Subject: Two-wheeled app robot for the collector's box

Hello,

We need a small robot toy that buyers of a game's collector's edition can drive round the room from their phones, then keep on a shelf. We plan 30,000 a year.

The character art fixes its looks. It has a grey body that narrows upward, two wheels under mudguards, a silver ball head with one large eye under a clear dome, a spiked black collar, studded black bumpers and red lamps that needn't light. The eye does light up, and the robot speaks. No screw, switch or wire may show from the front or sides. Owners must be able to swap the dome by hand for a second one.

It has to fit a space 300 mm high, 170 mm wide and 165 mm deep, and weigh no more than 800 g with cells. It must stand upright unaided, switched off as well as on. On household floors it should do 0.3 m/s, turn on the spot, cross 5 mm carpet edges in both directions and climb 1:12 ramps. We want 3 hours on a level floor from ordinary AA cells (IEC LR6, at most 14.5 x 50.5 mm), 6 V in all.

People will handle it. Allow for 100 N from a hand on the dome, 50 N on the side of a mudguard, 50 N knocks on anything that touches the floor and 30 N of prying at a corner of the battery cover. EN 62115 applies. The cover must need a tool, its fasteners must stay on it, and a cell put in backwards must do no harm.

Our target is 14 euros ex works, without packaging. The factory has a toolroom, presses, blow and injection moulding, zinc casting, spray and pad printing, and assembly lines. Regular suppliers do electronics, motors, springs, turned parts, sewing and cartons.

Please send us a proposal.

Regards

---

Axes: X forward, Y left, Z up, from the floor under the middle of the axle.

**What the drive and cells must give**

1. I budget 710 g with cells, so the weight is 7.0 N. A 1:12 ramp takes 7.0 / 12 = 0.58 N, and speeding up at 0.8 m/s² takes 0.71 x 0.8 = 0.57 N. On wheels of 38 mm radius, that is 1.15 x 0.038 / 2 = 0.022 N m a wheel, before rolling losses. A speed of 0.3 m/s is 75 rpm. I count on 1.5 Ah from the cells, so 3 hours allow 0.5 A.

**Standing up with the power off**

2. Active balancing would suit two wheels, but the robot would fall when switched off, and it needs faster speed control. A passive support keeps it upright and helps the price, though as drawn it still misses the 5 mm edges.
3. One support behind the axle isn't enough. The centre of mass is estimated at 102 mm high and 2.5 mm behind the axle, so braking at 9.81 x 2.5 / 102 = 0.24 m/s² would tip the robot forward. Two rigid supports would lift the tyres off uneven floors. I use a fixed roller 34 mm ahead, under the chin, and a sprung swivel castor 55 mm behind.
4. The castor's spring has 0.26 N/mm. It is compressed by 5.5 mm at rest and 16 mm with the castor fully up, which gives 1.4 and 4.2 N. With the axle at 38 mm, about 2 N rests on the front roller and 3.5 N on the tyres. At full backward lean, 4.2 N on a 44 mm lever gives 185 N mm, less guide friction. The weight pulls back with roughly 120 to 130 N mm.

**Getting motors and cells low**

5. The four cells lie side by side, 14.8 mm apart, between gearboxes whose inner faces are 64 mm apart. Their centres are 37.6 mm high. Stood on the deck, they would be at about 73 mm and make the robot easier to tip.
6. Each wheel has a brushed 130-size motor, which is cheap and needs no encoder. It runs free at 14,000 rpm, so I gear it 120:1: 30/9 x 30/10 x 30/10 x 40/10. Two stages would need a wheel of about 99 teeth, 59 mm across at module 0.6. Four stages fit a case 31 mm wide between its screw bosses.
7. At 0.38 A the motor gives about 0.91 mN m. Through 120:1 at 60 %, that is 0.066 N m at the wheel, three times the need. The controller holds the wheels to 87 rpm, or 0.35 m/s.
8. With one motor stalled at 0.85 A, its wheel gets 0.19 N m, which puts 0.19 / 0.012 = 16 N on the last mesh. On a 4.2 mm face with a form factor of about 0.3, the teeth see about 21 MPa, where acetal yields at about 60 MPa. Their fatigue is to be tested. The gears run greased in a closed PA6 case, which keeps lint out.

**Keeping the screws out of sight**

9. Left and right halves would put a seam through the face. I split the body into front and rear shells, so the seam runs down the sides and partly under the side panels. Four 2.6 x 12 screws enter from behind.
10. The panels are cemented to the front shell only, and the rear shell slides out from under them. Bumper and fender screws enter from inside. The fender faces hide the wheel screws, and the power switch is underneath.
11. Bumpers, lenses, collar and fender faces are separate mouldings in their own colours. This avoids masking and keeps spraying to the head, shoulder discs and studs, which helps the price.

**A dome that swaps but takes a hand's weight**

12. A bayonet can't turn here, because the dome's rear edge tucks under a sloping hood. I use three snap tabs: two in front with 0.75 mm ledges and one behind with 1.2 mm.
13. The dome is clear PC, and its front edge stands on the head's 2 mm flange. Three ledges in the front shell and three notched ribs in the rear shell carry that flange. A ledge on the head takes load from the rear tab.
14. The collar is soft TPE, so its spikes bend in the hand and leave the mould without slides.

**Electrics and wiring**

15. On a level floor the motors take 2 x 0.17 A and the board 0.08 A, 0.42 A in all. Three hours use 1.26 Ah.
16. The supply passes a resettable fuse, the switch and a reverse-polarity guard. Ribs beside each plus contact are meant to keep a reversed cell's flat end off it. Each motor has a shunt for stall detection and its own resettable fuse. Two stalled motors take 0.78 A each, which may not trip these 0.8 A fuses if the controller fails, so their rating must be settled.
17. The board stands high in the front shell, away from cells and motors. Six plugs, no two alike, take battery, switch, two motors, speaker and eye lamp. No wire crosses a moving joint.

**How the pieces are made**

- At 30,000 a year, moulding tools pay for themselves on all plastic pieces. Shapes follow the draw, and slides serve only side holes and seats.
- ABS: shells, trim, head, eye cup, fenders, wheels, chassis, chin, door, motor clamps and speaker housing.
- Acetal: gears, castor fork and rollers, for sliding. PA6: gear cases and lids.
- PC: dome and eye lens, from polished tools. SAN: red lenses. TPE: tyres and collar.
- Cell contacts: stamped 301 spring steel, nickel-plated. Castor spring: coiled 304 wire.
- Board: two-layer FR4, with its components on one side.
- Bought: motors with their capacitors, speaker, switch, lamp, connectors, pins, a washer, 46 thread-forming screws, two captive M3 screws and their brass inserts.

**Order of assembly and service**

1. Put each motor in its lid and press on the pinion. Load pins and gears in the case, grease them, then close and clamp.
2. Stretch on the tyre, screw on wheel and fender, and cement the fender's face.
3. Fit inserts, contacts, switch, castor and chin to the chassis, then both drives.
4. Fit the eye and its lamp to the head, trim, collar and board to the front shell, and trim and speaker to the rear shell.
5. Screw chassis and head to the front shell, plug in the leads and close the rear shell.
6. Load the cells, swing in the door, tighten its screws and snap on the dome.

For service, four screws free the rear shell. A wheel comes off only after its fender, whose screws are inside; I accept that for a clean outside.

**Check against the brief**

The model that follows doesn't yet have the changes called for below. They hold up the release, since they alter moulds.

- Size: met. It is 272 mm high (limit 300), 149 mm over the fender faces (170) and about 147 mm over the bumper studs (165).
- Mass: 710 g by estimate; to be weighed.
- Upright when off: to be tested, by the supports in 3 and 4.
- Speed: 0.35 m/s by calculation; to be tested. Turning on the spot, by the difference of the wheels: to be tested, since the front roller has to slide sideways.
- 1:12 ramp: the torque is enough; grip and stability to be tested.
- 5 mm edges: missed. The castor has 10.5 mm of upward travel, but the body may rock by about 15°, and reversing over an edge on a slippery floor is doubtful. To put more weight on the tyres, the front roller must move forward, at the cost of a new chin; how far, and with which castor spring, has to be worked out, and then tested both ways.
- 3 hours at 6 V: 1.26 of 1.5 Ah by estimate; to be tested. The largest LR6 cells fit the bay, which is 59.6 mm wide (4 x 14.5 = 58), 14.8 mm high and 56.8 mm long with its contacts.
- Looks, voice and lit eye: provided. No screw, switch or wire in sight from the front or sides: met by the sizes. The door's screw heads hang under the body, 25 mm up, where bare heads would show to an eye at the floor. Each of the door's ears therefore has a rim underneath that reaches 1 mm past the screw's head, down to 24.4 mm. The head's far edge lies 6 mm behind the rim's near side, so an eye at the floor sees it only from within 24.4 x 6 / 1 = 146 mm.
- Dome swap: by hand; forces to be tested, estimated at 20 N on and 24 N straight up.
- 100 N on the dome, 50 N on a fender and 30 N at the door: to be tested. A hard push forward tips the dome off its rear tab's 1.2 mm ledge, which must become deeper. The head must then make room, since the tab has only about 1.25 mm in which to spring inward.
- 50 N knocks: the roller's 2 mm pin sees about 114 MPa (25 N x 3.6 mm over 0.79 mm³), under mild steel's 235 MPa, and the castor's rod at most about 45 MPa, with the castor fully down. The sharp corner at the rod's foot can raise that past acetal's yield, so it needs a fillet. The chin's leg and the wheels are to be tested.
- EN 62115: to be tested. The door needs a screwdriver and its screws are captive.
- Reversed cell: to be tested. The ribs reach 4.6 mm from the bay's end wall, and a free leaf stands 4.2 mm off it, so by the nominal sizes the flat end stops about 0.4 mm short of the contact. Ribs 0.15 mm shorter would leave about 0.2 mm, and a bend that is 1° out takes up 15 x 0.0175 = 0.26 mm. Together these use up the gap, so tighter tolerances for ribs and bends must be set before release. Longer ribs would cost contact pressure: a plus pip only 1 mm high now presses the leaf back by 4.2 - (4.6 - 1) = 0.6 mm.
- 14 euros: not costed. Passive support, brushed motors, moulded gears and self-coloured trim serve it.

Weak spots:

- Stretched on the wheel, a tyre grows to about 38.7 mm in radius. The castor then reaches its lower stop with the front roller about 0.25 mm off the floor, so the body can rock slightly. The castor needs at least 0.7 x (1 + 60 / 34) - 1.5 = 0.44 mm more downward travel.
- On slopes steeper than 1:12 (4.8°) the tyres lose load. By estimate the robot may roll away from about 7° facing downhill. The front roller's new place has to cure this too.
- Speed control is open-loop, so speed falls as the cells run down. For 0.3 m/s the motor needs at least 6 x 75 x 120 / 14,000 = 3.9 V; how long the cells give that is still to be calculated.

design.py (build123d, millimetres) builds the pieces and their assembly, and ends with product, the parts list, where each made piece names the folder of its shop programs. Its other words: bodies: what moves as one, the first standing still; joins: how the copies of a body hold; joints: a tree, each at 0 in the pose drawn; lifted: off the floor for this move; flexible: thin and springy; stops: copies that meet at the end of a range; couples: gears, screws, belts and cables; rolls: how it runs on the floor; springs: their two ends; cables: drawn only; order: each copy with the way it comes from, and how far; show: about six seconds of the product at work; along: threaded on before the wire is fixed; yearly: how many are made in a year; spec: the ratings, loads, sizes and flows of such a product; turn: leaves its place by turning; drives: what moves each axis. Part 1 of 3:

FILE: design.py
"""App-driven two-wheel collector's robot. X points forward, Y to its left; the origin is on the floor under the axle."""
import functools
from math import acos, atan, atan2, cos, degrees, hypot, pi, radians, sin, sqrt, tan

from build123d import *


# ---- Body ----
# Level sections: height, reach forward, reach back, half width, fullness in front and behind (2 is an ellipse)
BODY = [
    (22, 69, 69, 66, 2.5, 2.6),
    (52, 69.5, 70, 64, 2.35, 2.6),
    (82, 69.5, 70.5, 62.5, 2.15, 2.6),
    (112, 68.5, 71, 61, 2.05, 2.55),
    (142, 66, 71, 59, 2, 2.5),
    (172, 61.5, 71, 57.5, 2, 2.45),
    (202, 55.5, 69, 56, 2, 2.4),
    (232, 49, 62.5, 51.5, 2, 2.3),
    (262, 42, 45, 39.5, 2, 2.3),
]
WALL = 2.4
DRAFT = 0.7
SEAM = 3  # x of the joint between the shells
SEAM_DRAFT = 1.5
LAP, LAP_STEP, LAP_PLAY, LAP_TOP = 1.5, 1.15, 0.15, 208
RIM_Z, RIM_SLOPE = 219, 43  # the rim's plane: its height on the axis, and its fall to the front
RIM_T, RIM_ROUND = 2.5, 2
HOOD_REACH = 38.1  # rear end of the opening for the dome
REAR_HEM = 28.5
FRONT_HEM = [(0, 42.5), (29, 41), (44, 38.5), (54, 36.5), (70, 32)]  # y, z
NECK_R, NECK_WALL, NECK_KNEE = 50.8, 1.5, 182.5
NECK_FOOT_R, NECK_FOOT = 57.5, 161
NECKLINE = [(0, 196), (10, 196.5), (20, 198.5), (29, 203), (37, 208.5), (44, 211.5), (56, 212.5)]  # y, z
ARCH_R, ARCH_Y, ARCH_TAPER = 50.9, 46, 3
TIES = [(14.5, 62), (14.5, 177)]  # y, z of the screws that close the shells, a pair each
TIE_BORE, TIE_WALL, TIE_FLOOR, TIE_CUP = 6.5, 1.4, 2, 2.5  # the rear shell's wells, each ending in a cup for its post
TIE_POST, TIE_CORE, TIE_PILOT = 7.8, 5, 11  # the front shell's hollow posts
DECK_LUG, HEAD_LUG, LUG_T, LUG_W = (53, 25, 61), (29, 35.5, 179), 2, 9  # x, y, z at which chassis and head are screwed to the front shell, a pair each
RIB_T, RIB_GRIP, RIB_LEAD = 1.1, 2.5, 1.5  # notched ribs that carry the chassis and the head
DECK_RIBS, HEAD_RIBS = (22, 38), (30,)  # y, a pair each

# ---- Trim ----
GLUE = 0.05  # bond line
BUMPER_T, BUMPER_ROUND = 1.8, 0.7
BUMPER_TOP = [(0, 94.5), (14, 94), (29, 92), (39, 90), (43.5, 87), (46.5, 80), (51, 72.5), (56, 65), (61, 59)]  # y, z
REAR_BUMPER_W, REAR_BUMPER_H, REAR_BUMPER_Z, REAR_BUMPER_ROUND = 88, 53, 100, 6
FRONT_BUMPER_Z = 69
BUMPER_SCREW_Y, BUMPER_BOSS = 31, 8
SPRUE_Z = 121  # the pad for the rear shell's sprue, which its bumper hides
PYRAMID, PYRAMID_H, PYRAMID_PITCH, PYRAMID_SAG = 2.9, 1.2, 4.4, 0.0024
# Columns of the studded X: y, and the first and last row above and below the middle
PYRAMID_COLUMNS = [(0, 0, 2), (6, 0, 3), (12, 0, 4), (17.5, 1, 5), (23, 2, 5), (28, 3, 5), (33, 4, 5), (37.5, 5, 5)]
LENS_T, LENS_PROUD, LENS_PLAY = 1.2, 0.3, 0.25
FRONT_LENS = [(43.8, 178.3), (45, 174.7), (33.6, 160), (30, 162.8)]  # y, z
REAR_LENS = [(43.5, 237.5), (43.5, 233), (32, 241.5), (32, 246)]
STUDS = [(9.3, 195), (-6, 199.5)]  # x, z
STUD_D, STUD_H, STUD_SEAT, STUD_SINK, STUD_PEG = 6.5, 1.7, 8, 0.7, 3
PANEL_AT, PANEL_LEAN = (SEAM, 61.7, 157.3), 2.7  # middle of the well, on the panel's face
PANEL_TOP, PANEL_FOOT, PANEL_SIDE_R = (8, 16.5), (-54, 9.5), 260  # end arcs: height over the well, radius
PANEL_BEVEL, PANEL_DEEP, PANEL_WALL = 28, 8, 1.7
PANEL_PEG_Y, PANEL_PEG, PANEL_PAD = -50, 4, 0.2
WELL_R, WELL_FLOOR_R, WELL_DEEP, WELL_ROUND = 11.3, 9.3, 6, 1
DISC_R, DISC_T, DISC_PEG = 8.8, 2.2, 4
COLLAR_T, COLLAR_LAP, COLLAR_END = 1.4, 1.1, 17.5
COLLAR_GROOVES = (10, 30, 50)  # degrees from the front, a pair each
COLLAR_PEGS, COLLAR_PEG, COLLAR_NOSE = [(0, 173), (24, 182)], 3, 8  # y, z of the barbed pegs, which are pulled through by their noses
COLLAR_TAB, COLLAR_BARB = (47.2, 48.8, 200, 203), 0.8  # y and z of the tongue that tucks each end through the rim
SPIKE_D, SPIKE_TIP, SPIKE_L = 2.5, 0.9, 5
SPIKES = {0: (169, 175, 180, 185, 192), 11: (168.5, 176), 14: (184.5, 193), 21: (171, 176.5), 27: (185, 192), 34: (185, 193, 201), 48: (191, 200, 206.5), 56: (197, 207), 64: (208.5,)}  # degrees: heights

# ---- Head ----
DOME_R, DOME_H, DOME_Z, DOME_T = 48.5, 56, 215.5, 1.8
DOME_TUCK = 2.5  # how far its rear edge lies under the rim
DOME_TABS, DOME_TAB_W, DOME_TAB_H, DOME_CATCH, DOME_PLAY = (-25, 25), 7, 2.45, 0.75, 0.1
DOME_TAB_ROOM = 0.3  # over each tab's ledge, so that it latches before the dome seats
REAR_TAB_Z, REAR_TAB_W, REAR_CATCH = 248.3, 10, 1.2  # a hard push forward tips the dome off its rear catch
HEAD_R, HEAD_H, HEAD_X, HEAD_Z, HEAD_T = 43.5, 52, -1.5, 216.5, 2.2
FLANGE_R, FLANGE_Z, FLANGE_T = 49, 186, 2
CROWN_Z, SIDE_GROOVE, GROOVE_W, GROOVE_DEEP = 263.5, 76, 1, 0.45
EYE_AT, EYE_TILT, EYE_R, EYE_TAPER = (29.5, 0, 223), 10, 24.7, 11  # the seat flares so that a level slide forms it
EYE_WALL, EYE_RINGS, EYE_RING_W, EYE_RING_DEEP = 1.3, 4, 4.2, 2.5
EYE_LENS_RISE, EYE_LENS_T, EYE_ROUND = 6.5, 1.5, 0.5

# ---- Wheels and fenders: local z runs outward from the robot's middle, local y is up ----
AXLE_Z = 38
TYRE_R, TYRE_IN, TYRE_OUT, TYRE_T, TYRE_ROUND, TYRE_LIP = 38, 51, 65, 2.8, 4, 1.8
TYRE_STRETCH = 0.75  # the tyre is drawn as moulded, and stretches this much a side over the rim
TREADS, TREAD_W, TREAD_DEEP = 24, 1.2, 0.3
HUB_FACE_R, WHEEL_WALL, HUB_D, HUB_IN = 26, 2, 9.5, 52.7
WHEEL_STUDS, WHEEL_STUD_R, INNER_STUD_R, WHEEL_RELIEF = 6, 18.5, 13, (7, 5, 0.5)
FENDER_R, FENDER_IN, FENDER_KNEE, FENDER_OUT, FENDER_WALL = 50.5, 49, 59.5, 70.3, 2.2
FENDER_DROP, FENDER_RAKE = 5, 5  # its lower edge: under the axle, and rising to the front
FENDER_SCREW_R, FENDER_SCREW_ANGLE = 44, 55
FACE_R, FACE_SEAT, FACE_LEDGE, FACE_RISE, FACE_T = 36, 68.8, 2.4, 4.3, 1.8
FACE_SPHERE = (FACE_R**2 + FACE_RISE**2) / (2 * FACE_RISE)
FACE_RIBS = (-3, 3, 12)  # heights over the axle

# ---- Gearbox, 120:1 ----
MODULE, SHIFT, BACKLASH = 0.6, 0.4, 0.12
MOTOR_TEETH, WHEEL_TEETH, PINION_TEETH, OUTPUT_TEETH = 9, 30, 10, 40
CLUSTER_WHEEL_W, CLUSTER_W, LEVEL, FIRST_LEVEL, END_PLAY = 2.1, 7.25, 2.8, 34, 0.15  # neighbours that float together stay 0.4 apart
GATE_WELL = (2, 6.5, 0.6)  # radii and depth of the ring that sinks a cluster's gate under its face
OUTPUT_W, SHAFT_D, SHAFT_FLATS, SHAFT_END, TAIL_D = 4.2, 6, 4.5, 61, 4.5
PIN_D, PIN_L, PIN_STARTS, PIN_BOSS = 1.5, 14, (32.6, 33.6, 34.6), 3.6  # the pins are captive between blind holes in case and lid
LID_IN, LID_T, CASE_FLOOR, CASE_R, CASE_WALL = 32, 1.6, 47, 15.5, 1.6
CASE_SCREW_X, LID_SCREW_Y = 17.3, 20
EAR_X, EAR_AT, EAR_T, EAR_W, EAR_REACH = 24, 41, 3, 11, 43
RUN, PIN_RUN = 0.2, 0.15  # play of a moulded bearing, and of a gear on its pin
KNURL, KNURL_TEETH = 0.16, 12  # how far a straight knurl stands over its shaft's diameter
MOTOR_D, MOTOR_FLATS, MOTOR_L, MOTOR_BOSS, MOTOR_SHAFT, MOTOR_TAB_X = 20.1, 15.1, 25, 6.1, 2, 6.6  # 130-size can
PINION_W, MOTOR_PLAY, CLAMP_W, CLAMP_T = 4.5, 0.1, 11, 1.5  # the lid pilots the motor's boss
STAGE_1 = MODULE * (MOTOR_TEETH + WHEEL_TEETH) / 2 - MOTOR_PLAY / 2  # contact ratio 1.17 with all play taken up
STAGE_2 = MODULE * (PINION_TEETH + WHEEL_TEETH) / 2
STAGE_4 = MODULE * (PINION_TEETH + OUTPUT_TEETH) / 2
CLUSTERS = [(STAGE_4 + (2 - k) * STAGE_2, FIRST_LEVEL + k * LEVEL) for k in range(3)]  # height over the axle, inner face
MOTOR_Y = CLUSTERS[0][0] + STAGE_1
CASE_RIM = LID_IN + LID_T

DECK_Z, DECK_T, DECK_PLAY = 45, 2.4, 0.3
CELL_D, CELL_L, CELL_X, CELL_Z, CELL_PITCH = 14.3, 50.3, -5.5, 37.6, 14.8  # IEC LR6, 14.5 x 50.5 at most
BAY_L, BAY_W, BAY_WALL, DOOR_Z, DOOR_T = 56.8, 59.6, 1.6, 30.2, 2.4
SHOULDER, SHOULDER_Y, MARK, MARK_X = 4.6, 4.1, (7, 1.4, 0.4), 17  # ribs that only a cell's 5.5 pip passes, and the plus and minus signs
CELL_SHIFT = 0.15  # how far the ribs hold a cell off the bay's middle, towards its minus contact
DOOR_SCREW, DOOR_BOSS, DOOR_TONGUE_Y, DOOR_TONGUE_W, DOOR_SWING = (-38.5, 14.5), 8, 18, 10, 5
DOOR_RIM = (3.2, 4.4, 3.4)  # radii and depth of the rims under the door's ears, which hide the screws' heads
CAPTIVE_D, CAPTIVE_L, CAPTIVE_THREAD, CAPTIVE_WAIST, CAPTIVE_HOLE = 3, 20, 4.5, 2, 2.6  # DIN 7964 M3; its thread can't fall back through the door
INSERT_D, INSERT_L = 4, 4
CONTACT_T, CONTACT_W, CONTACT_R, CONTACT_Z, CONTACT_HOLE_X = 0.4, 6, 2.4, 53, 4.2
CONTACT_BENDS, CONTACT_LEG, CONTACT_TIP, CONTACT_FOOT, CONTACT_TAIL, CONTACT_HEEL = (81, 38), 13, 3.4, 8, 11.5, 1.4
CONTACT_OPEN = 3  # degrees that a leg stands further out with no cell in
CONTACT_WEB, CONTACT_EYE, CONTACT_EYE_X = 1.8, 1.4, 9.5
SWITCH_AT, SWITCH_BODY, SWITCH_HOLES, SWITCH_TRAVEL = (-52, 26), (6.9, 12.7, 8), 19, 4
SWITCH_LEVER, SWITCH_PITCH = 12, 4.7
LEAD_D, GRIP_AT, GRIP_H = 1.1, (-14, 22), 6.5  # the fork on the deck that grips the battery's and the switch's leads
# The robot leans on the roller under its chin. The sprung castor gives way, so the tyres keep the floor on 1:12 ramps; over 5 mm edges they still carry too little weight.
CASTOR_X, CASTOR_TRAIL, CASTOR_TOP, CASTOR_CROWN, CASTOR_RISE, CASTOR_DROP = -55, 5, 24.5, 3, 10.5, 1.5
CASTOR_STEM, CASTOR_ROD, TOWER_WALL, TOWER_ROOF = 9.6, 6, 1.6, 3
SPRING_Z, SPRING_D, SPRING_WIRE, SPRING_COILS, SPRING_FITTED, SPRING_FREE = 41, 8.6, 0.6, 8.5, 30, 35.5  # 0.26 N/mm: 1.4 N as it stands, 4.2 N fully up, which rights the body with the castor swung either way
ROLLER_X, ROLLER_D, ROLLER_W, ROLLER_PIN, ROLLER_PIN_L, FORK_T, WASHER_T = 34, 20, 7, 2, 14, 3.1, 0.8
CHIN = [(25.5, 39), (50.5, 39), (60, 22.5), (68.5, 4)]  # half its plan: x, y
CHIN_Z, CHIN_LIP, CHIN_SETBACK, CHIN_WALL, CHIN_ROUND = 28, 5.5, 11, 2, 1.5
CHIN_SCREW, CHIN_PEG = (46, 14), (48, 0)
LEG_FRONT, LEG_FOOT, LEG_TIP = 44, 6, 4  # the leg that carries the front roller

# ---- Electrics ----
BOARD_W, BOARD_H, BOARD_T, BOARD_X, BOARD_Z = 60, 45, 1.6, 47, 126
BOARD_ROUND, BOARD_HOLE = 2, 2.4
BOARD_HOLES = [(x, y) for x in (-26, 26) for y in (-18.5, 18.5)]
JST = {"XH": (2.5, 4.9, 5.75, 7), "PH": (2, 3.9, 4.5, 6), "ZH": (1.5, 3, 3.5, 4.5)}  # pitch, width beyond the outer poles, depth, height
# Series, poles and place on the board. No two are alike, and the battery's plug is too large for any other socket.
SOCKETS = {"Battery": ("XH", 3, -17.3, -17.5), "Switch": ("XH", 2, -7, -17.5), "Left motor": ("PH", 2, 5, -17.5), "Right motor": ("PH", 3, 16, -17.5),
           "Speaker": ("ZH", 2, 24.5, 8), "Eye": ("ZH", 3, -24.5, 8)}
SPEAKER_X, SPEAKER_Z, SPEAKER_D, SPEAKER_OPEN, SPEAKER_RIM = -65, 154, 28, 24, 1.1
SPEAKER_SCREW, SPEAKER_CUP_H, SPEAKER_SEAT_H, SPEAKER_PADS, SPEAKER_SLOT = 19.5, 24, 3, 9, 7.5
GRILLE_SLOTS, GRILLE_PITCH, GRILLE_W = 7, 3.2, 1.6
# Thread-forming screws, which lock by their own grip in the plastic: diameter, length, head, head height, pilot, clearance hole, boss
BIG, SMALL = (2.6, 10, 4.9, 2.16, 2.05, 2.9, 5.5), (2.2, 8, 4.2, 1.83, 1.75, 2.5, 4.6)
LONG, SLIM = (BIG[0], 12, *BIG[2:]), (SMALL[0], 10, *SMALL[2:])

UP, DOWN, AHEAD, BACK = (0, 0, 1), (0, 0, -1), (1, 0, 0), (-1, 0, 0)
ON_PLANE = (Align.CENTER, Align.CENTER, Align.MIN)
DECK_TOP = DECK_Z + DECK_T
ROOF_Z = SPRING_Z + SPRING_FITTED
ROD_TOP = ROOF_Z + TOWER_ROOF + CASTOR_DROP
BAY_FRONT, BAY_REAR = CELL_X + BAY_L / 2, CELL_X - BAY_L / 2
RIM = Plane((0, 0, RIM_Z), x_dir=(0, 1, 0), z_dir=(sin(radians(RIM_SLOPE)), 0, cos(radians(RIM_SLOPE))))
EYE = Plane(EYE_AT, x_dir=(0, 1, 0), z_dir=(cos(radians(EYE_TILT)), 0, sin(radians(EYE_TILT))))
BOARD = Plane((BOARD_X, 0, BOARD_Z), x_dir=(0, -1, 0), z_dir=BACK)
SPEAKER = Plane((SPEAKER_X, 0, SPEAKER_Z), x_dir=(0, -1, 0), z_dir=BACK)
FENDER_HEM = Plane((0, -FENDER_DROP, FACE_SEAT), z_dir=(0, 1, -tan(radians(DRAFT))))
SIDES = (1, -1)  # left, right
AXLE = {s: Plane((0, 0, AXLE_Z), x_dir=(-s, 0, 0), z_dir=(0, s, 0)) for s in SIDES}
PANEL = {s: Plane((PANEL_AT[0], s * PANEL_AT[1], PANEL_AT[2]), x_dir=(-s, 0, 0), z_dir=(0, s * cos(radians(PANEL_LEAN)), sin(radians(PANEL_LEAN)))) for s in SIDES}


# ---- Shared shapes ----
def block(x0, x1, y0, y1, z0, z1):
    return Solid.make_box(abs(x1 - x0), abs(y1 - y0), abs(z1 - z0), Plane((min(x0, x1), min(y0, y1), min(z0, z1))))


def turned(profile, at=(0, 0, 0), way=UP):
    """A profile of (radius, height) revolved about way."""
    face = Face(Wire.make_polygon([(r, 0, h) for r, h in profile]))
    return Solid.revolve(face, 360, Axis.Z).moved(Plane(at, z_dir=way).location)


def post(tip, way, d, length, draft=DRAFT):
    """A boss or core pin, d across at its tip, that widens along way."""
    return turned([(0, 0), (d / 2, 0), (d / 2 + length * tan(radians(draft)), length), (0, length)], tip, way)


def bore(mouth, way, d, depth, lead=0.3):
    """A straight hole with a lead-in."""
    return turned([(0, 0), (d / 2 + lead, 0), (d / 2, lead), (d / 2, depth), (0, depth)], mouth, way)


def cored(mouth, way, d, depth, lead=0.3):
    """A deep hole with a lead-in and draft, d across 4 mm under its mouth."""
    slope = tan(radians(0.55))
    return turned([(0, 0), (d / 2 + lead, 0), (d / 2 + (4 - lead) * slope, lead), (d / 2 - (depth - 4) * slope, depth), (0, depth)], mouth, way)


def paired(points):
    """Half an outline (y, z), from the middle outward, with its mirror image."""
    return [(-y, z) for y, z in points[:0:-1]] + list(points)


def row(z):
    """The body's section at any height."""
    k = min(max(int((z - BODY[0][0]) // (BODY[1][0] - BODY[0][0])), 0), len(BODY) - 2)
    t = (z - BODY[k][0]) / (BODY[k + 1][0] - BODY[k][0])
    return [a + t * (b - a) for a, b in zip(BODY[k], BODY[k + 1])]


def half_section(z, inset, end):
    """Reach from the seam, half width and fullness of the front (end 1) or rear (-1) half, inset from the skin."""
    below, here, above = row(z - 1), row(z), row(z + 1)
    square = lambda i: here[i] - inset * hypot(1, (above[i] - below[i]) / 2)
    return (square(1) - SEAM, square(3), here[4]) if end > 0 else (square(2) + SEAM, square(3), here[5])


def skin_point(z, angle, inset, end):
    reach, half, full = half_section(z, inset, end)
    c, s = cos(radians(angle)), sin(radians(angle))
    r = (abs(c) ** full + abs(s) ** full) ** (-1 / full)
    return Vector(SEAM + end * reach * r * c, (half - reach * r * c * tan(radians(SEAM_DRAFT))) * r * s, z)


def skin_at(z, axis, value, inset, end):
    """The point of the skin's left side at height z with that x (axis 0) or y (axis 1)."""
    low, high = 0, 90
    for _ in range(30):
        point = skin_point(z, (low + high) / 2, inset, end)
        past = point.Y > value if axis else end * point.X < end * value
        low, high = (low, (low + high) / 2) if past else ((low + high) / 2, high)
    return point


def skin_edge(z, inset, end):
    reach, half, _ = half_section(z, inset, end)
    lean, step = tan(radians(SEAM_DRAFT)), reach * radians(15)
    points = [skin_point(z, angle, inset, end) for angle in range(-90, 91, 15)]
    return Edge.make_spline(points, [Vector(end, lean) * step, Vector(-end, lean) * step], parameters=list(range(13)), scale=False)


@functools.cache
def hull(inset, end, past=0):
    """The front (end 1) or rear (-1) half of the body as a solid, inset from its skin and running past the seam; end 0 is both."""
    sections = []
    for z, *_ in BODY:
        edges = [skin_edge(z, inset, e) for e in ((end,) if end else (1, -1))]
        if end:
            a, b, on = edges[0] @ 0, edges[0] @ 1, Vector(-end * past, 0, 0)
            corners = [b, b + on, a + on, a] if past else [b, a]
            edges += [Edge.make_line(p, q) for p, q in zip(corners, corners[1:])]
        sections.append(Wire(edges))
    return Solid.make_loft(sections)


def across(curve, closing, end=1, reach=90):
    """A prism along x from the seam: a smooth curve of (y, z), closed by straight lines."""
    with BuildPart() as prism:
        with BuildSketch(Plane.YZ.offset(SEAM - end * 5)):
            with BuildLine():
                Spline(*curve)
                Polyline(curve[-1], *closing, curve[0])
            make_face()
        extrude(amount=end * reach)
    return prism.part


def over_rim(lift=0):
    """All that lies over the rim's plane."""
    return block(-150, 150, -150, 150, lift, 200).moved(RIM.location)


def over_neckline(lift=0):
    line = [(y, z + lift) for y, z in paired(NECKLINE)]
    return across(line, [(line[-1][0], 230), (line[0][0], 230)])


def arches(grow=0):
    """The room that the two fenders take out of shells and bumper."""
    rooms = []
    for side in SIDES:
        ends = []
        for out in (0, 28):
            r, z = ARCH_R + grow - out * tan(radians(ARCH_TAPER)), ARCH_Y - grow + out
            sides = Wire.make_polygon([(r, 0, z), (r, -AXLE_Z, z), (-r, -AXLE_Z, z), (-r, 0, z)], close=False)
            ends.append(Wire([Edge.make_three_point_arc((-r, 0, z), (0, r, z), (r, 0, z)), *sides.edges()]))
        rooms.append(Solid.make_loft(ends, ruled=True).moved(AXLE[side].location))
    return rooms


def neck(grow, top=216):
    """The neck's cone and drum as a solid, grown from its outer face."""
    foot = NECK_FOOT + min(grow, 0) / 2
    return turned([(0, foot), (NECK_FOOT_R + grow, foot), (NECK_R + grow, NECK_KNEE), (NECK_R + grow, top), (0, top)])


def lap(inset, x0, x1, top):
    """A slice of the body at the seam, inset from the skin: the tongue of the lap joint, or its rebate."""
    edge = [(half_section(z, inset, 1)[1], z) for z, *_ in BODY]
    with BuildPart() as piece:
        with BuildSketch(Plane.YZ.offset(x0)):
            with BuildLine():
                Spline(*edge)
                Spline(*[(-y, z) for y, z in edge])
                for y, z in (edge[0], edge[-1]):
                    Line((-y, z), (y, z))
            make_face()
            Rectangle(200, top, align=(Align.CENTER, Align.MIN), mode=Mode.INTERSECT)
        extrude(amount=x1 - x0)
    return piece.part


def flanks(lift, past=0):
    """The body's outline at the seam, drawn backward with draft: the rear shell slides out from under the side panels on it."""
    ends = []
    for back in (-past, 26):
        edge = [(half_section(z, back * tan(radians(DRAFT)) - lift, 1)[1], z) for z, *_ in BODY]
        left, right = (Edge.make_spline([(SEAM - back, side * y, z) for y, z in edge]) for side in SIDES)
        ends.append(Wire([left, right, *[Edge.make_line(left @ t, right @ t) for t in (0, 1)]]))
    return Solid.make_loft(ends, ruled=True)


def rib(tip, y, z0, z1, end, length=45, t=RIB_T):
    """An upright rib from x = tip to the shell's wall, with draft."""
    grow = length * tan(radians(0.6))
    ends = [Wire.make_polygon([(x, y + a * (t / 2 + g), z + b * g) for a, z, b in ((-1, z0, -1), (1, z0, -1), (1, z1, 1), (-1, z1, 1))]) for x, g in ((tip, 0), (tip + end * length, grow))]
    return Solid.make_loft(ends, ruled=True)


def notch(root, y, z0, z1, end, grip):
    """The gap in a rib that takes an edge between z0 and z1; after grip it opens as a funnel."""
    x, mouth = root - end * grip, root - end * (grip + 4)
    outline = [(root, z0), (x, z0), (mouth, z0 - 2.8), (mouth, z1 + 2.8), (x, z1), (root, z1)]
    return Solid.extrude(Face(Wire.make_polygon([(a, y - 2, z) for a, z in outline])), (0, 4, 0))


def deck_ribs(end):
    """Ribs whose notches take the chassis' edge."""
    ribs = []
    for y in DECK_RIBS:
        edge = skin_at(DECK_Z + 1, 1, y - RIB_T, WALL + DECK_PLAY / 2, end).X
        for side in SIDES:
            web = rib(edge - end * (RIB_GRIP + RIB_LEAD), side * y, DECK_Z - 2.5, DECK_TOP + 4, end, 12)
            ribs.append(web - notch(edge, side * y, DECK_Z, DECK_TOP + 0.15, end, RIB_GRIP))
    return ribs


def lens_prism(outline, end, side, shrink=0):
    with BuildPart() as prism:
        with BuildSketch(Plane.YZ.offset(SEAM + end * 15)) as sketch:
            Polygon(*[(side * y, z) for y, z in outline[::-side]], align=None)
            if shrink:
                offset(amount=-shrink, kind=Kind.INTERSECTION)
            fillet(sketch.vertices(), 0.7)
        extrude(amount=end * 60, dir=AHEAD)
    return prism.part


def stud_seat(end, side):
    x, z = STUDS[end < 0]
    return Plane((x, side * (skin_at(z, 0, x, 0, end).Y - STUD_SINK), z), z_dir=(0, side, 0))


def stud_hole(end, side, reach=5):
    seat = stud_seat(end, side)
    return turned([(0, -3), (STUD_PEG / 2, -3), (STUD_PEG / 2, 0), (STUD_SEAT / 2, 0), (STUD_SEAT / 2, reach), (0, reach)], seat.origin, seat.z_dir)


def panel_openings(grow=0):
    """The openings across the seam that locate the side panels by their wells and pegs."""
    sizes = ((0, WELL_R + 1), (PANEL_PEG_Y, PANEL_PEG / 2 + 0.15))
    return [Solid.make_cylinder(r + grow, 14, Plane(PANEL[s].from_local_coords((0, y, -10)), z_dir=PANEL[s].z_dir)) for s in SIDES for y, r in sizes]


def bumper_screws(end):
    """Where the bumper's bosses end, inside the shell's cups."""
    z = FRONT_BUMPER_Z if end > 0 else REAR_BUMPER_Z
    x = round(skin_at(z, 1, BUMPER_SCREW_Y, 0, end).X) - end * BUMPER_BOSS
    return [Vector(x, side * BUMPER_SCREW_Y, z) for side in SIDES]


def bumper_cups(end, wall):
    """The cups in a shell that take the bumper's bosses; with no wall, the room in them."""
    return [post(at - Vector(end * wall, 0, 0), (end, 0, 0), SMALL[6] + 0.3 + 2 * wall, 16) for at in bumper_screws(end)]


def both_sides(x, y, z):
    return [Vector(x, side * y, z) for side in SIDES]


def ties():
    """Where the rear shell's wells meet the front shell's posts."""
    return [at for y, z in TIES for at in both_sides(SEAM, y, z)]


def tie_tubes(wall, tip=-TIE_FLOOR):
    """The rear shell's wells, grown by wall from their bores and ending tip ahead of the seam. Their floors funnel a screw to its hole."""
    r = TIE_BORE / 2 + wall
    return [turned([(0, -tip), (r - 0.6, -tip), (r, 0.6 - tip), (r + 80 * tan(radians(DRAFT)), 80), (0, 80)], at, BACK) for at in ties()]


def tie_posts():
    tip, r = BIG[6] / 2, TIE_POST / 2
    profile = [(0, 0), (tip - 0.4, 0), (tip, 0.4), (tip + 0.12, TIE_PILOT), (r, TIE_PILOT + 2), (r + 0.65, 75), (0, 75)]
    return [turned(profile, at, AHEAD) for at in ties()]


def post_cores(grow=0):
    """The long screw posts are cored from outside, behind the bumper and the collar."""
    r, start = TIE_CORE / 2 + grow, TIE_PILOT + 1.7 - grow
    return [turned([(0, start), (r - 1.5, start), (r, start + 2), (r + 0.65, 75), (0, 75)], at, AHEAD) for at in ties()]


def collar_pegs():
    """Where the collar's pegs leave the inside of the neck."""
    inside = lambda z: NECK_R - NECK_WALL + (NECK_FOOT_R - NECK_R) * max(NECK_KNEE - z, 0) / (NECK_KNEE - NECK_FOOT)
    return [Vector(sqrt(inside(z + COLLAR_PEG / 2) ** 2 - (abs(y) + COLLAR_PEG / 2) ** 2), y, z) for y, z in paired(COLLAR_PEGS)]


def collar_tab(side, play=0):
    """The tongue at one end of the collar; with play, its slot."""
    y0, y1, z0, z1 = COLLAR_TAB
    return block(COLLAR_END - COLLAR_NOSE - 2, COLLAR_END + 5, side * (y0 - play), side * (y1 + play), z0 - play, z1 + play)


def egg(radius, height, centre, foot, lean=DRAFT):
    """Half an ellipsoid on a skirt with draft, as a solid."""
    with BuildPart() as solid:
        with BuildSketch(Plane.XZ):
            with BuildLine():
                EllipticalCenterArc((0, centre), radius, height, start_angle=0, arc_size=90)
                Polyline((0, centre + height), (0, foot), (radius + (centre - foot) * tan(radians(lean)), foot), (radius, centre))
            make_face()
        revolve(axis=Axis.Z)
    return solid.part


def gear(teeth, shift, phase):
    """An involute spur gear's outline, with a tooth at phase degrees."""
    pitch = MODULE * teeth / 2
    base, root = pitch * cos(radians(20)), pitch + MODULE * (shift - 1.25)
    tip = pitch + MODULE * (shift + (0.85 if shift > 0 else 1))
    involute = lambda r: tan(acos(min(base / r, 1))) - acos(min(base / r, 1))
    half = lambda r: (MODULE * (pi / 2 + 2 * shift * tan(radians(20))) - BACKLASH / 2) / (2 * pitch) + involute(pitch) - involute(r)
    start = max(base, root)
    edges = []
    for k in range(teeth):
        at = lambda r, way, n=k: Vector(r, 0).rotate(Axis.Z, phase + 360 * n / teeth + way * degrees(half(r)))
        for way in (-1, 1):
            edges.append(Edge.make_three_point_arc(at(start, way), at((start + tip) / 2, way), at(tip, way)))
            if start > root:
                edges.append(Edge.make_line(at(root, way), at(start, way)))
        edges += [Edge.make_line(at(tip, -1), at(tip, 1)), Edge.make_line(at(root, 1), at(root, -1, k + 1))]
    face = Face(Wire(edges))
    return face if face.normal_at().Z > 0 else -face


# ---- Shells ----
def make_front_shell():
    with BuildPart() as room:
        add(hull(WALL, 1, 4))
        add(over_rim(-WALL), mode=Mode.SUBTRACT)
        add(neck(-NECK_WALL, 220))
        add(deck_ribs(1) + bumper_cups(1, 1.4), mode=Mode.SUBTRACT)
        for y in (0, *HEAD_RIBS, *[-y for y in HEAD_RIBS]):  # ledges under the head's flange
            add(rib(sqrt((HEAD_R + 1) ** 2 - y * y), y, FLANGE_Z - 6, FLANGE_Z, 1, 25), mode=Mode.SUBTRACT)
        add(tie_posts() + [post(at, AHEAD, BIG[6], 15) for at in both_sides(*DECK_LUG)], mode=Mode.SUBTRACT)
        seats = [BOARD.from_local_coords((x, y, 0)) for x, y in BOARD_HOLES]
        add([post(at, AHEAD, SMALL[6], 20) for at in seats + both_sides(*HEAD_LUG)], mode=Mode.SUBTRACT)
    with BuildPart() as shell:
        add(hull(0, 1))
        add(over_rim(), mode=Mode.SUBTRACT)
        rim = max(shell.faces().filter_by(GeomType.PLANE), key=lambda face: face.normal_at().dot(RIM.z_dir))
        fillet(rim.edges().sort_by(SortBy.LENGTH)[-1], RIM_ROUND)
        add((neck(0) & block(SEAM + 1, 80, -60, 60, 150, 220)) - over_neckline())
        add(lap(LAP_STEP + LAP_PLAY, SEAM - LAP, SEAM + 0.5, LAP_TOP))
        add(room.part, mode=Mode.SUBTRACT)
        hem = [(y, z + 0.3) for y, z in paired(FRONT_HEM)]
        add(across(hem, [(hem[-1][0], 0), (hem[0][0], 0)]), mode=Mode.SUBTRACT)
        add(arches(), mode=Mode.SUBTRACT)
        add(panel_openings() + [stud_hole(1, side) for side in SIDES] + bumper_cups(1, 0), mode=Mode.SUBTRACT)
        add([lens_prism(FRONT_LENS, 1, side) - hull(LENS_T, 1) for side in SIDES], mode=Mode.SUBTRACT)
        holes = [cored(at, AHEAD, BIG[4], TIE_PILOT) for at in ties()] + post_cores()
        holes += [cored(at, AHEAD, BIG[4], BIG[1]) for at in both_sides(*DECK_LUG)] + [cored(at, AHEAD, SMALL[4], SMALL[1] + 1) for at in both_sides(*HEAD_LUG)]
        holes += [cored(at, AHEAD, SMALL[4], skin_at(at.Z, 1, abs(at.Y), WALL, 1).X - at.X) for at in seats]
        holes += [bore(at - Vector(1.4, 0, 0), AHEAD, SMALL[5], 2, 0.1) for at in bumper_screws(1)]
        holes += [Solid.make_cylinder(COLLAR_PEG / 2, 8, Plane(at - Vector(1, 0, 0), z_dir=AHEAD)) for at in collar_pegs()] + [collar_tab(side, GLUE) for side in SIDES]
        for angle in DOME_TABS:  # windows for the dome's tabs, behind the collar
            x, y = NECK_R * cos(radians(angle)), NECK_R * sin(radians(angle))
            holes.append(block(x - 6, x + 4, y - DOME_TAB_W / 2 - 1, y + DOME_TAB_W / 2 + 1, FLANGE_Z + FLANGE_T - 0.3, FLANGE_Z + FLANGE_T + DOME_TAB_H + DOME_TAB_ROOM))
        add(holes, mode=Mode.SUBTRACT)
    return shell.part


def make_rear_shell():
    speaker_screws = [Vector(SPEAKER_X + SPEAKER_SEAT_H, 0, SPEAKER_Z + way * SPEAKER_SCREW) for way in (1, -1)]
    with BuildPart() as inside:
        add(deck_ribs(-1) + bumper_cups(-1, 1.4) + tie_tubes(TIE_WALL, TIE_CUP))
        for y in (0, *HEAD_RIBS, *[-y for y in HEAD_RIBS]):  # their notches take the head's flange
            edge, tip = (x - sqrt(r * r - max(abs(y) - RIB_T, 0) ** 2) for x, r in ((-0.15, FLANGE_R), (HEAD_X, HEAD_R + 0.8)))
            add(rib(tip, y, FLANGE_Z - 4, FLANGE_Z + 7, -1, 36) - notch(edge, y, FLANGE_Z, FLANGE_Z + FLANGE_T + 0.15, -1, tip - edge - RIB_LEAD))
        with BuildSketch(SPEAKER.offset(-SPEAKER_SEAT_H)):
            Circle(SPEAKER_D / 2 + 1.5)
        extrude(amount=12, taper=-DRAFT)
        add([post(at, BACK, SMALL[6], 12) for at in speaker_screws])
        add(hull(WALL - 0.5, -1, 4), mode=Mode.INTERSECT)
        r = SPEAKER_D / 2 + 0.15
        seat = turned([(0, -5), (r, -5), (r, 0), (SPEAKER_OPEN / 2, 0), (SPEAKER_OPEN / 2 - 0.1, 9), (0, 9)], SPEAKER.origin, BACK)
        add(seat, mode=Mode.SUBTRACT)
    with BuildPart() as shell:
        add(hull(0, -1))
        add([panel_block(0).moved(PANEL[side].location) & flanks(PANEL_PAD) for side in SIDES])  # pads under the side panels
        add([hull(WALL, -1, 4) - block(-99, 99, -99, 99, BODY[-1][0] - 1, 300), over_rim(-RIM_T), block(-99, 99, -99, 99, 0, REAR_HEM)], mode=Mode.SUBTRACT)
        add(lap(LAP_STEP, SEAM - LAP - LAP_PLAY, SEAM + 1, LAP_TOP + LAP_PLAY), mode=Mode.SUBTRACT)
        add(arches(), mode=Mode.SUBTRACT)
        add([inside.part, post(skin_point(SPRUE_Z, 0, -0.3, -1), AHEAD, 5, 1, 5)])
        add(panel_openings() + [stud_hole(-1, side) for side in SIDES] + bumper_cups(-1, 0) + tie_tubes(0), mode=Mode.SUBTRACT)
        add([lens_prism(REAR_LENS, -1, side) - hull(LENS_T, -1) for side in SIDES], mode=Mode.SUBTRACT)
        holes = [bore(at - Vector(TIE_FLOOR, 0, 0), AHEAD, BIG[5], TIE_FLOOR + 1, 0.4) for at in ties()]
        holes += [bore(at + Vector(TIE_CUP, 0, 0), BACK, BIG[6] + 0.3, TIE_CUP, 0.6) for at in ties()]
        holes += [bore(at + Vector(1.4, 0, 0), BACK, SMALL[5], 2, 0.1) for at in bumper_screws(-1)]
        holes += [cored(at, BACK, SMALL[4], SMALL[1] - 0.8) for at in speaker_screws]
        add(holes, mode=Mode.SUBTRACT)
        with BuildSketch(SPEAKER):  # grille
            for k in range(GRILLE_SLOTS):
                x = (k - GRILLE_SLOTS // 2) * GRILLE_PITCH
                with Locations((x, 0)):
                    SlotOverall(2 * sqrt((SPEAKER_OPEN / 2 - 1) ** 2 - x * x), GRILLE_W, rotation=90)
        extrude(amount=10, mode=Mode.SUBTRACT)
    return shell.part


def make_hood_rim():
    """The hood's rounded rim, in the rim's plane."""
    # A moulding of its own, since it overhangs the rear shell's core
    cut = hull(0, -1, 8) - over_rim(GLUE - RIM_T)
    outline = max(cut.faces().filter_by(GeomType.PLANE), key=lambda face: face.normal_at().dot(RIM.z_dir))
    with BuildPart() as rim:
        extrude(outline, RIM_T - GLUE, dir=RIM.z_dir)
        top = rim.faces().filter_by(GeomType.PLANE).filter_by(lambda face: face.normal_at().dot(RIM.z_dir) > 0.99)[0]
        fillet(top.edges().sort_by(SortBy.LENGTH)[-1], RIM_ROUND)
        add(block(SEAM - 0.1, 40, -70, 70, 150, 270), mode=Mode.SUBTRACT)
        with BuildSketch(Plane.XY.offset(FLANGE_Z)):
            Ellipse(HOOD_REACH, NECK_R - NECK_WALL)
            Rectangle(10, 2 * (NECK_R - NECK_WALL), align=(Align.MIN, Align.CENTER))
        extrude(amount=90, mode=Mode.SUBTRACT)
    with BuildPart() as flat:
        add(RIM.to_local_coords(rim.part))
        opening = flat.faces().filter_by(Plane.XY).sort_by(Axis.Z)[-1].edges().sort_by(SortBy.LENGTH)[-2]
        fillet(opening, RIM_ROUND / 2)
    return flat.part


# ---- Trim ----
def pyramids(end, middle):
    """The studded X on a bumper."""
    studs, lift = [], -GLUE - BUMPER_T
    shape = Solid.make_loft([Wire.make_rect(w, w, Plane.XY.offset(h)) for w, h in ((PYRAMID + 0.8, -0.4), (0.4, PYRAMID_H))], ruled=True)
    for y, first, last in PYRAMID_COLUMNS:
        for k in range(-last, last + 1):
            if abs(k) >= first:
                z = middle + k * PYRAMID_PITCH - (PYRAMID_SAG * y * y if end > 0 else 0)
                at, beside = skin_at(z, 1, y, lift, end), skin_at(z, 1, y + 0.2, lift, end)
                along = (beside - at).normalized() if y else Vector(0, 1, 0)
                for side in SIDES if y else (1,):
                    place = Plane((at.X, side * y, z), x_dir=UP, z_dir=(end * along.Y, -side * end * along.X, 0))
                    studs.append(shape.moved(place.location))
    return studs


def bumper(end, outline, middle):
    with BuildPart() as plate:
        add(outline)
        add(hull(-GLUE - BUMPER_T, end), mode=Mode.INTERSECT)
        add(hull(-GLUE, end, 4), mode=Mode.SUBTRACT)
        if end > 0:
            brow = max((edge for edge in plate.edges() if edge.center().Z > middle), key=lambda edge: edge.center().X)
            fillet(brow, BUMPER_ROUND)
            add(arches(), mode=Mode.SUBTRACT)
        add([post(at, (end, 0, 0), SMALL[6], 14) & hull(-BUMPER_T / 2, end) for at in bumper_screws(end)])
        add([cored(at, (end, 0, 0), SMALL[4], BUMPER_BOSS - 0.5) for at in bumper_screws(end)], mode=Mode.SUBTRACT)
        add(pyramids(end, middle))
        if end < 0:  # relief over the sprue's pad
            add(post(skin_point(SPRUE_Z, 0, -0.5, end), AHEAD, 6, 1, 5), mode=Mode.SUBTRACT)
    return plate.part


def make_front_bumper():
    top, hem = paired(BUMPER_TOP), paired(FRONT_HEM)
    with BuildPart() as outline:
        with BuildSketch(Plane.YZ.offset(SEAM + 10)):
            with BuildLine():
                Spline(*top)
                Spline(*hem)
                Line(top[0], hem[0])
                Line(top[-1], hem[-1])
            make_face()
        extrude(amount=70, dir=AHEAD)
    return bumper(1, outline.part, FRONT_BUMPER_Z)


def make_rear_bumper():
    with BuildPart() as outline:
        with BuildSketch(Plane.YZ.offset(-30)):
            with Locations((0, REAR_BUMPER_Z)):
                RectangleRounded(REAR_BUMPER_W, REAR_BUMPER_H, REAR_BUMPER_ROUND)
        extrude(amount=-50)
    return bumper(-1, outline.part, REAR_BUMPER_Z)


def lens(outline, end, side):
    with BuildPart() as strip:
        add(lens_prism(outline, end, side, LENS_PLAY))
        add(hull(-LENS_PROUD, end), mode=Mode.INTERSECT)
        add(hull(LENS_T - GLUE, end), mode=Mode.SUBTRACT)
    return strip.part


def make_front_lens_left():
    return lens(FRONT_LENS, 1, 1)


def make_front_lens_right():
    return mirror(make_front_lens_left(), Plane.XZ)


def make_rear_lens_left():
    return lens(REAR_LENS, -1, 1)


def make_rear_lens_right():
    return mirror(make_rear_lens_left(), Plane.XZ)


def panel_block(inset):
    """The side panel's egg-shaped block with its bevel; z = 0 is its face."""
    grow = PANEL_DEEP * tan(radians(PANEL_BEVEL)) - inset / cos(radians(PANEL_BEVEL))
    (y1, r1), (y2, r2) = PANEL_TOP, PANEL_FOOT
    a, b = PANEL_SIDE_R - r1, PANEL_SIDE_R - r2
    down = (a * a - b * b + (y1 - y2) ** 2) / (2 * (y1 - y2))
    centre = Vector(-sqrt(a * a - down * down), y1 - down)
    upper, lower = (centre + (Vector(0, y) - centre).normalized() * (PANEL_SIDE_R + grow) for y in (y1, y2))
    flank = centre + ((upper + lower) / 2 - centre).normalized() * (PANEL_SIDE_R + grow)
    with BuildPart() as solid:
        with BuildSketch(Plane.XY.offset(-PANEL_DEEP)):
            with BuildLine():
                ThreePointArc((upper.X, upper.Y), (0, y1 + r1 + grow), (-upper.X, upper.Y))
                ThreePointArc((lower.X, lower.Y), (0, y2 - r2 - grow), (-lower.X, lower.Y))
                for s in SIDES:
                    ThreePointArc(*[(s * p.X, p.Y) for p in (upper, flank, lower)])
            make_face()
        extrude(amount=PANEL_DEEP - inset, taper=PANEL_BEVEL)
        if not inset:
            fillet(solid.faces().sort_by(Axis.Z)[-1].edges(), 2)
    return solid.part


def panel_well(wall, top):
    flare = (WELL_R - WELL_FLOOR_R) / WELL_DEEP
    return turned([(0, -WELL_DEEP - wall), (WELL_FLOOR_R + wall * (1 - flare), -WELL_DEEP - wall), (WELL_R + wall + flare * top, top), (0, top)])


def make_side_panel_left():
    with BuildPart() as panel:
        add(panel_block(0))
        add([PANEL[1].to_local_coords(body) for body in (hull(-GLUE, 1), flanks(PANEL_PAD + LAP_PLAY, LAP_PLAY))], mode=Mode.SUBTRACT)
        add(panel_block(PANEL_WALL), mode=Mode.SUBTRACT)
        add([panel_well(1.5, -1), post((0, PANEL_PEG_Y, -6.5), UP, PANEL_PEG - 0.1, 5.5)])
        add([panel_well(0, 1), bore((0, 0, -WELL_DEEP), DOWN, DISC_PEG, 3)], mode=Mode.SUBTRACT)
        fillet(panel.faces().filter_by(Plane.XY).sort_by(Axis.Z)[-1].inner_wires()[0].edges(), WELL_ROUND)
    return panel.part


def make_side_panel_right():
    return mirror(make_side_panel_left(), Plane.YZ)


def make_shoulder_disc():
    with BuildPart() as disc:
        Cylinder(DISC_R, DISC_T, align=ON_PLANE)
        fillet(disc.edges().sort_by(Axis.Z)[-1], 0.5)
        add(post((0, 0, -2.2), UP, DISC_PEG - 0.15, 2.3, 1))
        with BuildSketch(Plane.XY.offset(DISC_T)):  # ring groove, and the sunk middle with its two keyways
            Circle(DISC_R - 1)
            Circle(DISC_R - 1.9, mode=Mode.SUBTRACT)
            Circle(DISC_R - 3.4)
            Rectangle(2 * DISC_R - 5.4, 4)
        extrude(amount=-0.5, mode=Mode.SUBTRACT)
        with BuildSketch(Plane.XY.offset(DISC_T - 0.5)):  # slot
            Rectangle(2 * DISC_R - 7.4, 1.1)
        extrude(amount=-0.5, mode=Mode.SUBTRACT)
    return disc.part


def make_stud():
    with BuildPart() as stud:
        with BuildSketch(Plane.XZ):
            with BuildLine():
                Polyline((0, STUD_H), (0, -2), (STUD_PEG / 2 - 0.35, -2), (STUD_PEG / 2 - 0.03, -1.7), (STUD_PEG / 2 - 0.03, 0), (STUD_D / 2, 0), (STUD_D / 2, 1))
                TangentArc((0, STUD_H), (STUD_D / 2, 1), tangent=(1, 0))
            make_face()
        revolve(axis=Axis.Z)
    return stud.part


def collar_radius(z):
    if z > NECK_KNEE:
        return NECK_R + GLUE + COLLAR_T
    return NECK_R + GLUE + COLLAR_T + COLLAR_LAP + (NECK_FOOT_R - NECK_R) * (NECK_KNEE - z) / (NECK_KNEE - NECK_FOOT)


def make_collar():
    inner, outer = NECK_R + GLUE, collar_radius(200)
    with BuildPart() as collar:
        with BuildSketch(Plane.XZ):
            Polygon((NECK_FOOT_R + GLUE, NECK_FOOT), (collar_radius(NECK_FOOT), NECK_FOOT), (collar_radius(NECK_KNEE - 1), NECK_KNEE - 1), (outer, NECK_KNEE), (outer, 214), (inner, 214), (inner, NECK_KNEE), align=None)
        revolve(axis=Axis.Z)
        add([block(-70, COLLAR_END, -70, 70, 150, 220), over_neckline(-0.6)], mode=Mode.SUBTRACT)
        add(over_rim(0.15), mode=Mode.INTERSECT)
        with BuildSketch(Plane.XY.offset(NECK_KNEE + 0.5)):
            for angle in COLLAR_GROOVES:
                with PolarLocations(outer + 0.1, 2, -angle, 2 * angle, endpoint=True):
                    Circle(0.6)
        extrude(amount=32, mode=Mode.SUBTRACT)
        spikes = []
        for angle, heights in SPIKES.items():
            for way in (Vector(1, 0).rotate(Axis.Z, s * angle) for s in (SIDES if angle else (1,))):
                spikes += [turned([(0, -0.6), (SPIKE_D / 2 + 0.1, -0.6), (SPIKE_TIP / 2, SPIKE_L - 0.3), (0, SPIKE_L)], way * collar_radius(z) + Vector(0, 0, z), way) for z in heights]
        add(spikes)
        r = COLLAR_PEG / 2
        peg = [(0, -COLLAR_NOSE), (r - 0.6, -COLLAR_NOSE), (r - 0.4, -2.4), (r + 0.6, -0.4), (r + 0.6, -0.1), (r + 0.1, -0.1), (r + 0.1, 8), (0, 8)]
        add([turned(peg, at, AHEAD) & neck(COLLAR_T / 2) for at in collar_pegs()])
        _, y, z0, z1 = COLLAR_TAB
        for side in SIDES:
            wedge = [(COLLAR_END - COLLAR_NOSE, y - 0.2), (COLLAR_END - 4.5, y + COLLAR_BARB), (COLLAR_END, y + COLLAR_BARB), (COLLAR_END, y - 0.2)]
            barb = Solid.extrude(Face(Wire.make_polygon([(a, side * b, z0) for a, b in wedge])), (0, 0, z1 - z0))
            add([collar_tab(side) - over_rim(0.6), barb - over_rim(-WALL - GLUE)])
    return collar.part


# ---- Head ----
def under_dome_edge(lift=0):
    return block(-150, 150, -150, 150, -150, lift - DOME_TUCK * cos(radians(RIM_SLOPE))).moved(RIM.location)

def make_dome():
    foot = FLANGE_Z + FLANGE_T
    inside = egg(DOME_R - DOME_T, DOME_H - DOME_T, DOME_Z, foot - 1)
    with BuildPart() as dome:
        add(egg(DOME_R, DOME_H, DOME_Z, foot))
        add([inside, under_dome_edge()], mode=Mode.SUBTRACT)
        # snap tabs with square ledges, each under a land that centres the dome: two in the neck's windows, one under the hood's rim
        r, top = NECK_R - NECK_WALL, foot + DOME_TAB_H
        front = turned([(DOME_R - 0.5, foot + 0.2), (DOME_R + 0.2, foot + 0.2), (r + DOME_CATCH, top - 0.4), (r + DOME_CATCH, top), (r - DOME_PLAY, top), (r - DOME_PLAY, top + 2), (DOME_R - 0.5, top + 3)])
        add([(front & block(0, 60, -DOME_TAB_W / 2, DOME_TAB_W / 2, 0, 300)).rotate(Axis.Z, angle) for angle in DOME_TABS])
        r, top = HOOD_REACH, REAR_TAB_Z + DOME_TAB_H
        rear = turned([(r - 1.9, REAR_TAB_Z), (r - DOME_PLAY, REAR_TAB_Z), (r + REAR_CATCH, top - 0.4), (r + REAR_CATCH, top), (r - DOME_PLAY, top), (r - DOME_PLAY, top + 1.5), (r - 2.6, top + 1.9)])
        add((rear & block(-60, 0, -REAR_TAB_W / 2, REAR_TAB_W / 2, 0, 300)) - inside)  # flush inside, so that it springs toward the head without meeting it
    return dome.part


def eye_cone(grow=0, back=4, front=20):
    """The eye's tapered seat, in the eye's own axes."""
    slope = tan(radians(EYE_TAPER))
    return turned([(0, -back), (EYE_R + grow - back * slope, -back), (EYE_R + grow + front * slope, front), (0, front)])


def head_egg(inset, foot=FLANGE_Z - 1):
    return egg(HEAD_R - inset, HEAD_H - inset, HEAD_Z, foot).moved(Pos(HEAD_X, 0))


def make_head():
    crown = HEAD_R * sqrt(1 - ((CROWN_Z - HEAD_Z) / HEAD_H) ** 2)
    with BuildPart() as head:
        add(head_egg(0, FLANGE_Z))
        add(eye_cone().moved(EYE.location), mode=Mode.SUBTRACT)
        fillet(head.edges(Select.LAST).filter_by(GeomType.BSPLINE).filter_by(lambda edge: edge.center().X > 0), EYE_ROUND)
        ring = [(crown - 0.5, CROWN_Z - 0.45), (crown + 0.4, CROWN_Z - 0.7), (crown + 0.7, CROWN_Z + 2), (crown - 0.6, CROWN_Z + 2)]
        add(turned(ring, (HEAD_X, 0, 0)), mode=Mode.SUBTRACT)  # panel lines: round the crown, and down each side
        line = block(crown, 60, -GROOVE_W / 2, GROOVE_W / 2, HEAD_Z - 12, CROWN_Z + 1)
        add([line.rotate(Axis.Z, side * SIDE_GROOVE).moved(Pos(HEAD_X, 0)) - head_egg(GROOVE_DEEP) for side in SIDES], mode=Mode.SUBTRACT)
        with BuildSketch(Plane.XY.offset(FLANGE_Z)):  # flange
            Circle(FLANGE_R)
        extrude(amount=FLANGE_T)
        with BuildSketch(Plane.XY.offset(REAR_TAB_Z)):  # ledge on which the dome's rear tab stands
            with Locations((-HOOD_REACH, 0)):
                Rectangle(4, REAR_TAB_W + 1, align=(Align.MIN, Align.CENTER))
        extrude(amount=-6, taper=-DRAFT)
        add(head_egg(HEAD_T), mode=Mode.SUBTRACT)
        x, y, z = HEAD_LUG
        with BuildSketch(Plane.XY.offset(FLANGE_Z)):  # forked lugs for its screws
            with Locations(*[(x - LUG_T / 2, side * y) for side in SIDES]):
                Rectangle(LUG_T + 0.1, LUG_W - 2)
        extrude(amount=z - 3 - FLANGE_Z, taper=0.5)
        with BuildSketch(Plane.YZ.offset(x + 1)):
            with Locations(*[(side * y, z - 5) for side in SIDES]):
                SlotCenterToCenter(10, SMALL[5], rotation=90)
        extrude(amount=-LUG_T - 2, mode=Mode.SUBTRACT)
    return head.part


def eye_steps(wall):
    """The eye's rings as a profile from the lens seat to the lamp, wall behind their faces."""
    r, z, steps = EYE_R - EYE_WALL - 1.8, 0, []
    for _ in range(EYE_RINGS):
        steps += [(r + wall, z - wall), (r - 0.6 + wall, z - EYE_RING_DEEP - wall)]
        r, z = r - EYE_RING_W, z - EYE_RING_DEEP
    return steps + [(0, z - wall)]


def make_eye_cup():
    floor = -EYE_RINGS * EYE_RING_DEEP
    with BuildPart() as cup:
        add(eye_cone(-GLUE, EYE_WALL))
        add(EYE.to_local_coords(head_egg(0.5)), mode=Mode.INTERSECT)
        add(turned([(0, -0.5), (eye_steps(EYE_WALL)[0][0], -0.5), *eye_steps(EYE_WALL)]))
        add(post((0, 0, floor - EYE_WALL - 1.5), UP, 5.6, 2))  # lamp holder
        add([eye_cone(-EYE_WALL, 0), turned([(0, 1), (eye_steps(0)[0][0], 1), *eye_steps(0)])], mode=Mode.SUBTRACT)
        add(bore((0, 0, floor - EYE_WALL - 1.5), UP, 3.05, 5), mode=Mode.SUBTRACT)
    return cup.part


def make_eye_lens():
    r = EYE_R - EYE_WALL - 0.15
    with BuildPart() as glass:
        with BuildSketch(Plane.XZ):
            with BuildLine():
                TangentArc((0, EYE_LENS_RISE + 1), (r, 1), tangent=(1, 0))
                Polyline((r, 1), (r, 0), (r - 1.4, 0))
                TangentArc((0, EYE_LENS_RISE + 1 - EYE_LENS_T), (r - 1.4, 0), tangent=(1, 0))
                Line((0, EYE_LENS_RISE + 1 - EYE_LENS_T), (0, EYE_LENS_RISE + 1))
            make_face()
        revolve(axis=Axis.Z)
    return glass.part


# ---- Wheels and fenders ----
def fender_bosses(rake=0):
    return [Vector(0, FENDER_SCREW_R).rotate(Axis.Z, rake + way * FENDER_SCREW_ANGLE) for way in (1, -1)]


def fender_drum(inset, foot, top):
    """The fender's round body as a solid, inset from its skin."""
    with BuildPart() as drum:
        with BuildSketch(Plane.XZ) as profile:
            slope, knee = tan(radians(16.5)), FENDER_R - 0.8 - inset
            crest = FENDER_OUT - inset / cos(atan(slope))
            corner = (knee, crest - (knee - FACE_R) * slope)
            Polygon((0, foot), (FENDER_R - inset, foot), corner, (FACE_R, crest), (FACE_R, top), (0, top), align=None)
            fillet(profile.vertices().sort_by_distance((*corner, 0))[0], corner[1] - FENDER_KNEE + 2)
        revolve(axis=Axis.Z)
    return drum.part


def make_fender():
    with BuildPart() as fender:
        add(fender_drum(0, FENDER_IN, FACE_SEAT))
        add(fender_drum(FENDER_WALL, FENDER_IN - 1, FACE_SEAT - 1.5), mode=Mode.SUBTRACT)
        add(turned([(FACE_R + 2.5, FACE_SEAT - 1.5), (FACE_R + 2.5, FACE_SEAT), (0, FACE_SEAT), (0, FACE_SEAT - 1.5)]))
        add(turned([(0, 60), (FACE_R - FACE_LEDGE, 60), (FACE_R - FACE_LEDGE, FACE_SEAT), (FACE_R + 0.15, FACE_SEAT), (FACE_R + 0.2, 75), (0, 75)]), mode=Mode.SUBTRACT)
        for at in fender_bosses():
            web = rib(FENDER_IN + 1, 0, FENDER_SCREW_R + 1.5, FENDER_R, 1, 20).moved(Plane((0, 0, 0), x_dir=UP, z_dir=at).location)
            add([solid & fender_drum(FENDER_WALL / 2, FENDER_IN - 1, FACE_SEAT) for solid in (post(at + Vector(0, 0, FENDER_IN), UP, BIG[6], 20), web)])
            add(cored(at + Vector(0, 0, FENDER_IN), UP, BIG[4], 15), mode=Mode.SUBTRACT)
        split(bisect_by=FENDER_HEM)
    return fender.part


def make_fender_face():
    with BuildPart() as face:
        with BuildSketch(Plane.XZ):
            with BuildLine():
                edge, top, land = FENDER_OUT - 0.1, FENDER_OUT + FACE_RISE, FACE_R - FACE_LEDGE + 0.3
                TangentArc((0, top), (FACE_R, edge), tangent=(1, 0))
                Polyline((FACE_R, edge), (FACE_R, FACE_SEAT), (land, FACE_SEAT))
                TangentArc((0, top - FACE_T), (land, FACE_SEAT), tangent=(1, 0))
                Line((0, top - FACE_T), (0, top))
            make_face()
        revolve(axis=Axis.Z)
        room = Solid.make_sphere(FACE_SPHERE - FACE_T / 2, Plane.XY.offset(top - FACE_SPHERE))
        chords = [(sqrt((FACE_R - 1.5) ** 2 - y * y), y) for y in FACE_RIBS]
        add([brace((-x, y), (x, y), FACE_SEAT + 0.2, top, RIB_T) & room for x, y in chords])
        split(bisect_by=Plane((0, -FENDER_DROP, 0), z_dir=(0, 1, 0)))
    return face.part


def make_tyre():
    seat, side = TYRE_R - TYRE_T, TYRE_OUT - TYRE_T
    with BuildPart() as tyre:
        with BuildSketch(Plane.XZ) as profile:
            lip = TYRE_IN + TYRE_LIP
            Polygon((seat - 0.6, TYRE_IN), (TYRE_R, TYRE_IN), (TYRE_R, TYRE_OUT), (HUB_FACE_R + 0.1, TYRE_OUT), (HUB_FACE_R + 0.1, side), (seat, side), (seat, lip), (seat - 0.6, lip), align=None)
            for corner, radius in (((TYRE_R, TYRE_OUT), TYRE_ROUND), ((TYRE_R, TYRE_IN), 1.5), ((seat, side), 1.2), ((HUB_FACE_R, TYRE_OUT), 0.6)):
                fillet(profile.vertices().sort_by_distance((*corner, 0))[0], radius)
        revolve(axis=Axis.Z)
        with BuildSketch(Plane.XY.offset(TYRE_IN + TYRE_LIP)):
            with PolarLocations(TYRE_R, TREADS, 180 / TREADS):
                Rectangle(2 * TREAD_DEEP, TREAD_W)
        extrude(amount=TYRE_OUT - TYRE_IN, mode=Mode.SUBTRACT)
    return tyre.part
